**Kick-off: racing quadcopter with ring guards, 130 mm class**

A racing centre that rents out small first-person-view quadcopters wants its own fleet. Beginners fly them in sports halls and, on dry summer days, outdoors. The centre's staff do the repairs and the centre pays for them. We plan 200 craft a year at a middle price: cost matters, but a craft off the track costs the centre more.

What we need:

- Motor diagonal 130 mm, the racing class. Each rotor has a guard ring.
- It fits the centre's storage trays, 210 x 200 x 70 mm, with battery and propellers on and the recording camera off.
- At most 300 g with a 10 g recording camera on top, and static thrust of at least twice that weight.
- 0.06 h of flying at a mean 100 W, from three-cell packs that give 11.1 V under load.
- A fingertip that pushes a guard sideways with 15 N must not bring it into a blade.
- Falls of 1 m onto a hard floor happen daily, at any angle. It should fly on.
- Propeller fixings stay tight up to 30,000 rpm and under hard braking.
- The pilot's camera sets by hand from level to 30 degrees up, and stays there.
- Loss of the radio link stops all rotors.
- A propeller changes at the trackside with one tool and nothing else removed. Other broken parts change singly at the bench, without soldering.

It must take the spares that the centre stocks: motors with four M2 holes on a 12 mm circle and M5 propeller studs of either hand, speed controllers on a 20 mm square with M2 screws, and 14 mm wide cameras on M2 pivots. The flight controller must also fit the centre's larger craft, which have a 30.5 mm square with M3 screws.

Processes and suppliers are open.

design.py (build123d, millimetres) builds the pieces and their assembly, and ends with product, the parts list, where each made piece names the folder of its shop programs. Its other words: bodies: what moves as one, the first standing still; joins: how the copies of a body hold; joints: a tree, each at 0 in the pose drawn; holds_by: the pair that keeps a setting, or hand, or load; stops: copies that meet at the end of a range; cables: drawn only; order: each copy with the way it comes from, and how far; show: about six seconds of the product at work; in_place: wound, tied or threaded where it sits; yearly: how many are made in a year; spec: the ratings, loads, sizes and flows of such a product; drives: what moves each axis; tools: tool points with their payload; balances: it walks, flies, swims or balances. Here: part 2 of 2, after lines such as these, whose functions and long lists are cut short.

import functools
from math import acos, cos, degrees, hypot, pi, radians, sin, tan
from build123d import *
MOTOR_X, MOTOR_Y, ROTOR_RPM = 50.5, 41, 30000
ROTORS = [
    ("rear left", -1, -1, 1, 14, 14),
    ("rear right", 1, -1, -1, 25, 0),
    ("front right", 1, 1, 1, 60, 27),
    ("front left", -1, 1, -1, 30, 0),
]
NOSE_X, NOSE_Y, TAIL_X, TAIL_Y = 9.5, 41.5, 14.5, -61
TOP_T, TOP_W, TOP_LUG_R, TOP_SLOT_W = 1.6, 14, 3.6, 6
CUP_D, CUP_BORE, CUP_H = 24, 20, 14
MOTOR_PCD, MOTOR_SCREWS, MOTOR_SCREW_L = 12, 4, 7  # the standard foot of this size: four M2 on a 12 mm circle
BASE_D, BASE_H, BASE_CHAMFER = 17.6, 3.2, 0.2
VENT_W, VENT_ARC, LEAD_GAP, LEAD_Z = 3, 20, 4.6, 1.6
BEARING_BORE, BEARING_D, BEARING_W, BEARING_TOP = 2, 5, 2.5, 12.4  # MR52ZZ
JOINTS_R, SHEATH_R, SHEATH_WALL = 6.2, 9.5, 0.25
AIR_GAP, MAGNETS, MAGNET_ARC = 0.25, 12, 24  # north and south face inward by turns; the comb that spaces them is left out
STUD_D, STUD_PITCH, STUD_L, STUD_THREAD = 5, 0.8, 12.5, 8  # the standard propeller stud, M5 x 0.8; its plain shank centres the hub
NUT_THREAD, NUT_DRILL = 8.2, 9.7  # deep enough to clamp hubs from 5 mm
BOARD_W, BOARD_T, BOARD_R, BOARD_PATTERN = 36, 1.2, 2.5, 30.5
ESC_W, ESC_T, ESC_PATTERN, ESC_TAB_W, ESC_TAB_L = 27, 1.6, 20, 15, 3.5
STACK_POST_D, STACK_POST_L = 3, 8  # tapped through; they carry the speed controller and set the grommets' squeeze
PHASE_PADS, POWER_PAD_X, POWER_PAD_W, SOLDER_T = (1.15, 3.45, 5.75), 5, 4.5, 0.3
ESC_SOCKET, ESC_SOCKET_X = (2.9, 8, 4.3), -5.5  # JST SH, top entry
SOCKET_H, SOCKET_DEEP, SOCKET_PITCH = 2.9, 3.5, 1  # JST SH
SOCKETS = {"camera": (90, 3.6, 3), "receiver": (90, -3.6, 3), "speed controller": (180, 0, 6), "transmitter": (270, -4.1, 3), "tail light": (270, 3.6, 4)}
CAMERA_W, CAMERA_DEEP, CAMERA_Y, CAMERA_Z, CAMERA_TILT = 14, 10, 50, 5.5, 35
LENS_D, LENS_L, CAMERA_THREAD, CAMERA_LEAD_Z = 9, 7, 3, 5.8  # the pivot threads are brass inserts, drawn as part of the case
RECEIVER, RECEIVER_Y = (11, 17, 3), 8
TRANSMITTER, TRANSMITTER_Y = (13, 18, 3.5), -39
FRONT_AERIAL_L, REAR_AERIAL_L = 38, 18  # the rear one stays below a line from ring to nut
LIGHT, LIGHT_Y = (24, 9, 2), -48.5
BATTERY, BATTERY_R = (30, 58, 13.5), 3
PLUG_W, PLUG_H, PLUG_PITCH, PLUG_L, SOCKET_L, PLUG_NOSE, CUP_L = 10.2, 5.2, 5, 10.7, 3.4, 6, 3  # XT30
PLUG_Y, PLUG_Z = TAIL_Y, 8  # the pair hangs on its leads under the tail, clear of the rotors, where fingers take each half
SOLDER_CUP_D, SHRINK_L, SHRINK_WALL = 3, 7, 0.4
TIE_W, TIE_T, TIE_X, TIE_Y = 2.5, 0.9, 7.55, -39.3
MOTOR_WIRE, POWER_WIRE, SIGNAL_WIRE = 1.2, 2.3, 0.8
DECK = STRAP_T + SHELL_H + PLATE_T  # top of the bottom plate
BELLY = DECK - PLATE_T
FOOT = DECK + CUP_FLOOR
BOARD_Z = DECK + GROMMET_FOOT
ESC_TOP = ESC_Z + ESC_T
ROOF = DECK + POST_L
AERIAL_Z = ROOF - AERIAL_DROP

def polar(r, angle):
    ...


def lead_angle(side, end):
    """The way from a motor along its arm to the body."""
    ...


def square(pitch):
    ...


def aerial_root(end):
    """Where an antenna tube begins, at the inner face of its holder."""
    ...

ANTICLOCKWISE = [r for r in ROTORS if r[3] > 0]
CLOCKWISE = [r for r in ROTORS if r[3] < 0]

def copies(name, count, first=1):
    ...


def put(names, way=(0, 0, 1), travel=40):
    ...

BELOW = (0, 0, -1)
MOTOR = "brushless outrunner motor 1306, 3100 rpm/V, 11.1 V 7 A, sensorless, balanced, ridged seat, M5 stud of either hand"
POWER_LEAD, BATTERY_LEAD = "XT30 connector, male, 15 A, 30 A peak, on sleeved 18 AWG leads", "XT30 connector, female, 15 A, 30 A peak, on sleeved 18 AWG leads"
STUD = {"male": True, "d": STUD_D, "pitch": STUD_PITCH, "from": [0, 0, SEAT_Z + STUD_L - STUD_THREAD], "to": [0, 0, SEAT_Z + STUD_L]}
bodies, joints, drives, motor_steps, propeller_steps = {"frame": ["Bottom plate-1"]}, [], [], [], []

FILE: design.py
for n, rotor in enumerate(ROTORS, 1):
    where, side, end, hand, *_ = rotor
    thread, turn, k = ("RH", "CCW", ANTICLOCKWISE.index(rotor) + 1) if hand > 0 else ("LH", "CW", CLOCKWISE.index(rotor) + 1)
    cap, propeller, nut = f"Bell cap {thread}-{k}", f"Propeller {turn}-{k}", f"Prop nut {thread}-{k}"
    outers, inners, shims = (copies(name, 2, 2 * n - 1) for name in ("Bearing outer ring", "Bearing inner ring", "Shim"))
    magnets = copies("Magnet", MAGNETS, MAGNETS * (n - 1) + 1)
    fixed = [f"Motor base-{n}", f"Motor stator-{n}", f"Motor winding-{n}", f"Lead sleeve-{n}", *outers]
    bell = [cap, f"Flux ring-{n}", f"Shaft-{n}", f"Shaft clip-{n}", *inners, *shims, *magnets]
    bodies[f"{where} rotor"] = [*bell, propeller, nut]
    joints.append({"name": f"{where} rotor", "type": "hinge", "on": "frame", "moves": f"{where} rotor", "at": [side * MOTOR_X, end * MOTOR_Y, FOOT + BEARING_TOP / 2], "axis": [0, 0, hand]})
    # 3100 rpm/V is 3.1 mN m an ampere: 4.2 A lasting and 7 A at the peak, which the motor takes up to 30,000 rpm on 11.1 V.
    # The propeller hovers at 16,400 rpm and 2.9 A, and asks the peak torque at 26,000 rpm, where the firmware limits the throttle.
    drives.append({"joint": f"{where} rotor", "by": [f"Motor stator-{n}", f"Flux ring-{n}"], "rated": 0.012, "peak": 0.02, "speed": ROTOR_RPM * 6, "brake": False})
    motor_steps += [put(f"Motor spacer-{n}"), put(fixed + bell), put(copies("Motor screw, nylon patch", MOTOR_SCREWS, MOTOR_SCREWS * (n - 1) + 1), BELOW, 15)]
    propeller_steps += [put(propeller, travel=25), put(nut, travel=20)]
bodies["camera"] = ["Camera-1", *copies("Pivot screw, nylon patch", 2), *copies("Pivot wave washer", 2)]


def wire(d, colour, *through):
    """through: (point, direction) on the frame, or (body, point, direction)."""
    return {"d": d, "finish": f"{colour} plastic", "through": [[*(stop[:-2] or ["frame"]), [round(v, 2) for v in stop[-2]], [round(v, 3) for v in stop[-1]]] for stop in through]}


def socket_pins(name):
    """Each wire's way from its contact out of a socket of the flight controller."""
    facing, along, pins = SOCKETS[name]
    out, across = Vector(*polar(1, facing)), Vector(*polar(1, facing + 90))
    row = out * (BOARD_W / 2 - SOCKET_DEEP) + Vector(0, 0, BOARD_Z + BOARD_T + SOCKET_H / 2)
    contacts = [row + across * (along + (k - (pins - 1) / 2) * SOCKET_PITCH) for k in range(pins)]
    return [[(tuple(contact + out * run), tuple(out)) for run in (0, SOCKET_DEEP)] for contact in contacts]


def motor_leads(side, end):
    """Three leads from the winding through the cup's window, along the arm and under the ring to the phase pads."""
    out, across = Vector(*polar(1, lead_angle(1, 1))), Vector(*polar(1, lead_angle(1, 1) + 90))
    axis = Vector(MOTOR_X, MOTOR_Y, FOOT + LEAD_Z)
    for k, pad in enumerate(reversed(PHASE_PADS)):
        start = axis + across * (k - 1) * MOTOR_WIRE
        way = [
            (start + out * JOINTS_R, out), (start + out * (CUP_D / 2 + 1), out),
            ((26.5 + 1.2 * k, 29 - 0.9 * k, DECK + 1), (-0.55, -0.83, 0)),
            ((20 + 0.9 * k, 13.5 - 1.9 * k, DECK + 7.4), (-0.45, -0.76, 0.47)),
            ((ESC_W / 2 - 0.5, pad, ESC_TOP + SOLDER_T + MOTOR_WIRE / 2), (-0.9, -0.42, 0))]
        yield wire(MOTOR_WIRE, "black", *[[(side * x, end * y, z) for x, y, z in stop] for stop in way])


def power_leads():
    """From the battery to its plug, and from the craft's plug round the tail, under the tie, to the speed controller."""
    deck = DECK + POWER_WIRE / 2
    loop, rear = (deck - PLUG_Z) / 2, PLUG_Y - SHRINK_L
    for side, colour in ((1, "red"), (-1, "black")):
        x = side * PLUG_PITCH / 2
        yield wire(POWER_WIRE, colour, ((x, -BATTERY[1] / 2, PLUG_Z), (0, -1, 0)), ((x, PLUG_Y + PLUG_L + SOCKET_L + CUP_L, PLUG_Z), (0, -1, 0)))
        yield wire(POWER_WIRE, colour, ((x, PLUG_Y - CUP_L, PLUG_Z), (0, -1, 0)), ((x, rear, PLUG_Z), (0, -1, 0)), ((x, rear - loop, PLUG_Z + loop), (0, 0, 1)),
                   ((x, rear, deck), (0, 1, 0)), ((x, TIE_Y, deck), (0, 1, 0)), ((x, -29, DECK + 6.2), (0, 1, 1)),
                   ((side * POWER_PAD_X, -ESC_W / 2 - ESC_TAB_L / 2, ESC_TOP + SOLDER_T + POWER_WIRE / 2), (0.15 * side, 1, 0)))


def signal_leads():
    mouth, loop = ESC_TOP + ESC_SOCKET[2], 5
    for pin in socket_pins("speed controller"):  # arches 7 mm above the phase joints, and is plugged in from above once they are soldered
        x, y, z = pin[1][0]
        yield wire(SIGNAL_WIRE, "black", *pin, ((x - loop, y, z + loop), (0, 0, 1)), ((x + loop / 2, y, mouth + loop), (1, 0, 0)),
                   ((ESC_SOCKET_X - loop, y, mouth + loop), (1, 0, 0)), ((ESC_SOCKET_X, y, mouth), (0, 0, -1)))
    for k, pin in enumerate(socket_pins("camera")):  # plugged at both ends; it slackens as the camera tilts up
        x = (1 - k) * SOCKET_PITCH
        yield wire(SIGNAL_WIRE, "black", *pin, ((x - 2, 30, DECK + 10), (0.1, 1, 0.3)), ("camera", (x, CAMERA_Y - CAMERA_DEEP / 2, DECK + CAMERA_Z + CAMERA_LEAD_Z), (0, 1, 0)))
    # The receiver's and the transmitter's leads are plugged at both ends and folded between the rings:
    # the top plate lifts 14 mm on them, and their upper plugs are then in the open; more slack would reach a blade.
    fold = DECK + 18.5
    for pin in socket_pins("receiver"):
        x, y, z = pin[1][0]
        rear, top = RECEIVER_Y - RECEIVER[1] / 2, ROOF - RECEIVER[2] / 2
        yield wire(SIGNAL_WIRE, "black", *pin, ((x, y + loop, (z + fold) / 2), (0, 0, 1)), ((x, y, fold), (0, -1, 0)), ((x, rear, fold), (0, -1, 0)),
                   ((x, rear - loop, (fold + top) / 2), (0, 0, 1)), ((x, rear, top), (0, 1, 0)))
    for pin in socket_pins("transmitter"):
        x, y, z = pin[1][0]
        front, top = TRANSMITTER_Y + TRANSMITTER[1] / 2, ROOF - TRANSMITTER[2] / 2
        yield wire(SIGNAL_WIRE, "black", *pin, ((x - 3.5, y - 8, (z + fold) / 2), (0, 0, 1)), ((x, y - 1, (fold + top) / 2), (0, 0, 1)),
                   ((x, y - 1 - loop, top), (0, -1, 0)), ((x, front, top), (0, -1, 0)))
    for k, pin in enumerate(socket_pins("tail light")):  # round the tail's edge, so that its plug passes through no hole
        x, y, under = pin[1][0][0], LIGHT_Y + (k - 1) * SOCKET_PITCH, BELLY - LIGHT[2] / 2
        yield wire(SIGNAL_WIRE, "black", *pin, ((x + 4.5, -30, DECK + 4.5), (0.3, -1, -0.2)), ((x + 6, -39, DECK + 3), (0.1, -1, -0.15)), ((TAIL_X, y, DECK + 1.5), (1, -0.3, -0.1)),
                   ((TAIL_X + 3, y, (DECK + 1.5 + under) / 2), (0, 0, -1)), ((TAIL_X, y, under), (-1, 0, 0)), ((LIGHT[0] / 2, y, under), (-1, 0, 0)))


def antennas():
    """From the receiver forward and from the transmitter aft, each to the end of its tube."""
    for end, middle, size, length in ((1, RECEIVER_Y, RECEIVER, FRONT_AERIAL_L), (-1, TRANSMITTER_Y, TRANSMITTER, REAR_AERIAL_L)):
        way, root = (0, end, 0), aerial_root(end)
        yield wire(1.2, "black", ((0, middle + end * size[1] / 2, ROOF - size[2] / 2), way), ((0, root, AERIAL_Z), way), ((0, root + end * (length - 1), AERIAL_Z), way))


product = {
    "name": "130 mm FPV racing quadcopter with ring guards",
    "yearly": 200,
    "pieces": {
        "Bottom plate": {"folder": "bottom_plate", "material": "FR4", "finish": "#262724 plastic"},
        "Top plate": {"folder": "top_plate", "material": "FR4", "finish": "#262724 plastic"},
        "Left guard": {"folder": "left_guard", "material": "ASA", "finish": "#141513 plastic"},
        "Right guard": {"folder": "right_guard", "material": "ASA", "finish": "#141513 plastic"},
        "Standoff": {"folder": "standoff", "material": "aluminium 6061-T6", "finish": "#c4481a anodised"},
        "Motor spacer": {"folder": "motor_spacer", "material": "aluminium 5052-H32", "finish": "aluminium"},
        "Prop nut RH": {"folder": "prop_nut_rh", "material": "aluminium 6061-T6", "finish": "aluminium",
                        "threads": [{"male": False, "d": STUD_D, "pitch": STUD_PITCH, "from": [0, 0, 0], "to": [0, 0, NUT_THREAD]}]},
        "Prop nut LH": {"folder": "prop_nut_lh", "material": "aluminium 6061-T6", "finish": "#18181a anodised",
                        "threads": [{"male": False, "d": STUD_D, "pitch": STUD_PITCH, "left": True, "from": [0, 0, 0], "to": [0, 0, NUT_THREAD]}]},
        "Camera mount": {"folder": "camera_mount", "material": "ASA", "finish": "#141513 plastic"},
        "Antenna holder": {"folder": "antenna_holder", "material": "ASA", "finish": "#141513 plastic"},
        "Battery grip": {"folder": "battery_grip", "material": "foam", "finish": "black foam"},
        "Battery shell": {"folder": "battery_shell", "material": "PC", "finish": "#141513 plastic"},
        "Flight controller": {"folder": "flight_controller", "material": "FR4", "finish": "black plastic"},
        # The parts of a motor share its catalogue mass of 11.5 g
        "Motor base": {"bought": MOTOR, "material": "aluminium 6061-T6", "finish": "#18181a anodised", "grams": 1.6,
                       "threads": [{"male": False, "d": 2, "pitch": 0.4, "from": [x, y, 0], "to": [x, y, BASE_H]} for x, y in square(MOTOR_PCD / 2 ** 0.5)]},
        "Motor stator": {"bought": MOTOR, "material": "electrical steel M270-35A", "finish": "steel", "grams": 2.3},
        "Motor winding": {"bought": MOTOR, "material": "copper", "finish": "copper", "grams": 1.2},
        "Lead sleeve": {"bought": MOTOR, "material": "PVC", "finish": "black plastic", "grams": 0.02},
        "Bell cap RH": {"bought": MOTOR, "material": "aluminium 7075-T6", "finish": "#18181a anodised", "grams": 1.5, "threads": [STUD]},
        "Bell cap LH": {"bought": MOTOR, "material": "aluminium 7075-T6", "finish": "#18181a anodised", "grams": 1.5, "threads": [STUD | {"left": True}]},
        "Flux ring": {"bought": MOTOR, "material": "mild steel S235", "finish": "blackened steel", "grams": 2},
        "Magnet": {"bought": MOTOR, "material": "neodymium", "finish": "nickel", "grams": 0.165},
        "Shaft": {"bought": MOTOR, "material": "stainless steel 420", "finish": "stainless steel", "grams": 0.45},
        "Bearing outer ring": {"bought": MOTOR, "material": "bearing steel 100Cr6", "finish": "steel", "grams": 0.13},
        "Bearing inner ring": {"bought": MOTOR, "material": "bearing steel 100Cr6", "finish": "steel", "grams": 0.07},
        "Shim": {"bought": MOTOR, "material": "brass C260", "finish": "brass", "grams": 0.01},
        "Shaft clip": {"bought": MOTOR, "material": "spring steel", "finish": "blackened steel", "grams": 0.03},
        "Propeller CCW": {"bought": "three-blade propeller 3 x 3 inch, anticlockwise, 5 mm bore, balanced", "material": "PC", "finish": "#c92f10 plastic", "grams": 1.7},
        "Propeller CW": {"bought": "three-blade propeller 3 x 3 inch, clockwise, 5 mm bore, balanced", "material": "PC", "finish": "#c92f10 plastic", "grams": 1.7},
        "Motor screw, nylon patch": {"bought": "button head socket screw for motors, M2 x 7", "material": "bolt steel 23MnB4", "finish": "blackened steel", "grams": 0.23,
                                     "threads": [{"male": True, "d": 2, "pitch": 0.4, "from": [0, 0, 0], "to": [0, 0, -MOTOR_SCREW_L]}]},
        "Frame screw, nylon patch": {"bought": "ISO7380 M3x8", "finish": "blackened steel"},
        "Countersunk frame screw, nylon patch": {"bought": "ISO10642 M3x8", "finish": "blackened steel"},
        "Countersunk stack screw, nylon patch": {"bought": "ISO10642 M2x6", "finish": "blackened steel"},
        "Stack screw, nylon patch": {"bought": "ISO4762 M2x5", "finish": "blackened steel"},
        "Stack spacer": {"bought": "round threaded spacer M2 x 8, 3 across", "material": "aluminium 6061-T6", "finish": "aluminium", "grams": 0.1,
                         "threads": [{"male": False, "d": 2, "pitch": 0.4, "from": [0, 0, 0], "to": [0, 0, STACK_POST_L]}]},
        "Stack grommet": {"bought": "flight controller grommet 3 x 9 for a 4 mm hole, 30 Shore A", "material": "silicone", "finish": "black rubber", "grams": 0.1},
        "Mount screw": {"bought": "TAPPING 2.2x9.5", "finish": "blackened steel"},
        "Pivot wave washer": {"bought": "light wave spring washer 2.2 x 5 x 0.1, free height 1 mm, 60 N/mm", "material": "spring steel", "finish": "blackened steel", "grams": 0.02},
        "Pivot screw, nylon patch": {"bought": "ISO4762 M2x5", "finish": "blackened steel"},
        "Speed controller": {"bought": "four-channel brushless ESC motor driver board, 20 mm pattern, 4 x 12 A, 7 to 17 V", "material": "FR4", "finish": "#20242a plastic", "grams": 5},
        "Capacitor": {"bought": "low-ESR electrolytic capacitor 220 uF 25 V, 6.3 x 11", "material": "aluminium", "finish": "black plastic", "grams": 0.6},
        "Camera": {"bought": "FPV camera 14 x 14, 5 V 0.6 W", "material": "ABS", "finish": "black plastic", "grams": 3.5,
                   "threads": [{"male": False, "d": 2, "pitch": 0.4, "from": [side * CAMERA_W / 2, 0, 0], "to": [side * (CAMERA_W / 2 - CAMERA_THREAD), 0, 0]} for side in (-1, 1)]},
        "Receiver": {"bought": "2.4 GHz radio receiver with wire antenna, 5 V 0.3 W", "material": "FR4", "finish": "black plastic", "grams": 1.5},
        "Video transmitter": {"bought": "5.8 GHz 25 mW video transmitter with wire antenna, 5 V 1.2 W", "material": "FR4", "finish": "black plastic", "grams": 2.5},
        "Tail light": {"bought": "LED bar with buzzer, 5 V 0.8 W", "material": "FR4", "finish": "black plastic", "grams": 2},
        "Front antenna tube": {"bought": "antenna tube 3 x 2 x 38", "material": "PA6", "finish": "black plastic", "grams": 0.17},
        "Rear antenna tube": {"bought": "antenna tube 3 x 2 x 18", "material": "PA6", "finish": "black plastic", "grams": 0.08},
        "Power plug": {"bought": POWER_LEAD, "material": "PA6", "finish": "black plastic", "grams": 1},
        "Power plug sleeve": {"bought": POWER_LEAD, "material": "HDPE", "finish": "black plastic", "grams": 0.03},
        "Battery plug": {"bought": BATTERY_LEAD, "material": "PA6", "finish": "black plastic", "grams": 1},
        "Battery plug sleeve": {"bought": BATTERY_LEAD, "material": "HDPE", "finish": "black plastic", "grams": 0.03},
        "Cable tie": {"bought": "cable tie 2.5 x 100", "material": "PA6", "finish": "black plastic", "grams": 0.2},
        "Battery": {"bought": "high-voltage LiPo battery 3S 11.4 V 0.65 Ah 60C", "material": "lithium polymer", "finish": "#2b2d31 plastic", "grams": 46},
        "Battery strap": {"bought": "hook-and-loop strap 12 x 150", "material": "fabric", "finish": "black fabric", "grams": 1.5},
    },
    "bodies": bodies,
    "joins": [
        ["Capacitor-1", "Speed controller-1", "solder"],  # its can is also bedded in silicone
        # Modules stick on foam tape, the antenna holders on thin double-sided tape and the grip on its own adhesive backing
        ["Receiver-1", "Top plate-1", "glue"], ["Video transmitter-1", "Top plate-1", "glue"], ["Tail light-1", "Bottom plate-1", "glue"],
        ["Battery grip-1", "Bottom plate-1", "glue"],
        *[[f"Antenna holder-{n}", "Top plate-1", "glue"] for n in (1, 2)],
        ["Antenna holder-1", "Front antenna tube-1", "press"], ["Antenna holder-2", "Rear antenna tube-1", "press"],  # clipped in the slit bosses
        ["Cable tie-1", "Bottom plate-1", "tie"],  # relieves the power leads' solder joints
        ["Battery plug-1", "Power plug-1", "press"],  # held by its spring contacts, and pulled out by hand
        ["Battery strap-1", "Bottom plate-1", "tie"], ["Battery strap-1", "Battery shell-1", "tie"],  # closed by hook and loop
        ["Battery shell-1", "Battery-1", "glue"]],  # thin double-sided tape on the shell's floor
    "joints": joints + [{"name": "camera tilt", "type": "hinge", "on": "frame", "moves": "camera", "at": [0, CAMERA_Y, DECK + CAMERA_Z], "axis": [1, 0, 0],
                         "range": [0, CAMERA_TILT], "holds_by": ["Pivot wave washer-1", "Camera mount-1"]}],
    "stops": [{"joint": "camera tilt", "at": at, "between": ["Camera-1", "Camera mount-1"]} for at in (0, CAMERA_TILT)],
    "drives": drives,
    "tools": [{"on": "Top plate-1", "at": [0, 0, ROOF + TOP_T], "payload_kg": 0.01}],
    "balances": True,
    # Battery rail, 11.1 V under load, 28 A at the peak: battery, XT30 pair (the only hard disconnect), 18 AWG pair, speed controller with its capacitor.
    #   Each motor: one 12 A bridge of the speed controller, three 26 AWG leads; commutated by back-EMF, with no encoder or brake.
    #   As is usual on such racers the pack has no fuse or protection chip: the flight controller measures its voltage and sounds the buzzer,
    #   and it is charged off the craft on a balance charger. Its balance lead, tucked under the strap, is left out
    #   Flight controller: battery, ground and four throttle signals on the six-wire lead (J2).
    # 5 V rail, 0.7 A of 1 A, from the flight controller's step-down converter:
    #   camera 0.12 A (J3), receiver 0.06 A (J4), video transmitter 0.24 A (J5), tail light and buzzer 0.16 A (J6).
    # 3.3 V rail, 0.1 A, from its linear regulator: processor, gyro and accelerometer.
    # Signal leads are drawn as bare wires up to their contacts, without their plugs' housings
    # Stop: the radio's arming switch, loss of its signal, a crash or a blocked blade takes all four throttle signals to zero;
    #   after the last two they stay there until the craft is armed again.
    "cables": [lead for _, side, end, *_ in ROTORS for lead in motor_leads(side, end)] + [*power_leads(), *signal_leads(), *antennas()],
    "order": [
        {"put": ["Bottom plate-1"]},
        put(copies("Standoff", 4)), put(copies("Countersunk frame screw, nylon patch", 2) + copies("Frame screw, nylon patch", 2), BELOW, 15),
        put(copies("Stack spacer", 4)), put(copies("Countersunk stack screw, nylon patch", 4), BELOW, 15),
        # The boards go straight down on their posts before the guards; the flight controller brings its five leads, already plugged in
        {"group": "controller", "steps": [{"put": ["Flight controller-1"]}, put(copies("Stack grommet", 4), travel=10)]}, put("@controller"),
        put("Speed controller-1"), put(copies("Stack screw, nylon patch", 4)), put("Capacitor-1"),
        put("Tail light-1", BELOW, 15), put(["Power plug-1", *copies("Power plug sleeve", 2)], (0, -1, 0), 20), {"put": ["Cable tie-1"], "in_place": "tied"},
        put("Left guard-1"), put("Right guard-1"),
        *motor_steps,
        {"group": "camera", "steps": [{"put": ["Camera mount-1"]}, put("Camera-1", (0, 1, 0), 20),
                                      *[put(f"{name}-{n}", (side, 0, 0), 10) for n, side in ((1, -1), (2, 1)) for name in ("Pivot wave washer", "Pivot screw, nylon patch")]]},
        put("@camera", (0, 1, 0), 50), put(copies("Mount screw", 2), BELOW, 15),
        {"group": "top deck", "steps": [{"put": ["Top plate-1"]}, put(copies("Antenna holder", 2), BELOW, 10), put("Front antenna tube-1", (0, 1, 0), 10),
                                        put("Rear antenna tube-1", (0, -1, 0), 10), put(["Receiver-1", "Video transmitter-1"], BELOW, 10)]},
        put("@top deck", travel=14), put(copies("Frame screw, nylon patch", 4, 3), travel=15),
        *propeller_steps,
        put("Battery grip-1", BELOW, 10), {"group": "pack", "steps": [{"put": ["Battery shell-1"]}, put("Battery-1")]}, put("@pack", BELOW, 30), {"put": ["Battery strap-1"], "in_place": "threaded"},
        put(["Battery plug-1", *copies("Battery plug sleeve", 2)], (0, 1, 0), 7)],
    "show": [
        {"move": {"camera tilt": 30}, "seconds": 1},
        {"move": {joint["name"]: 360 for joint in joints}, "seconds": 1.5},
        {"move": {joint["name"]: 2880 for joint in joints}, "seconds": 3, "steady": True},
        {"move": {"camera tilt": 0}, "seconds": 0.8}],
    "spec": {"size": [186, None, None], "grams": 244, "volts": 11.1, "watts": 100, "run_hours": 0.06, "rpm": ROTOR_RPM, "drop_mm": 1000,
             "mates": [["Flight controller-1", "holes 30.5"], ["Bottom plate-1", "holes 20"], ["Motor base-1", "PCD 12"]]},
}
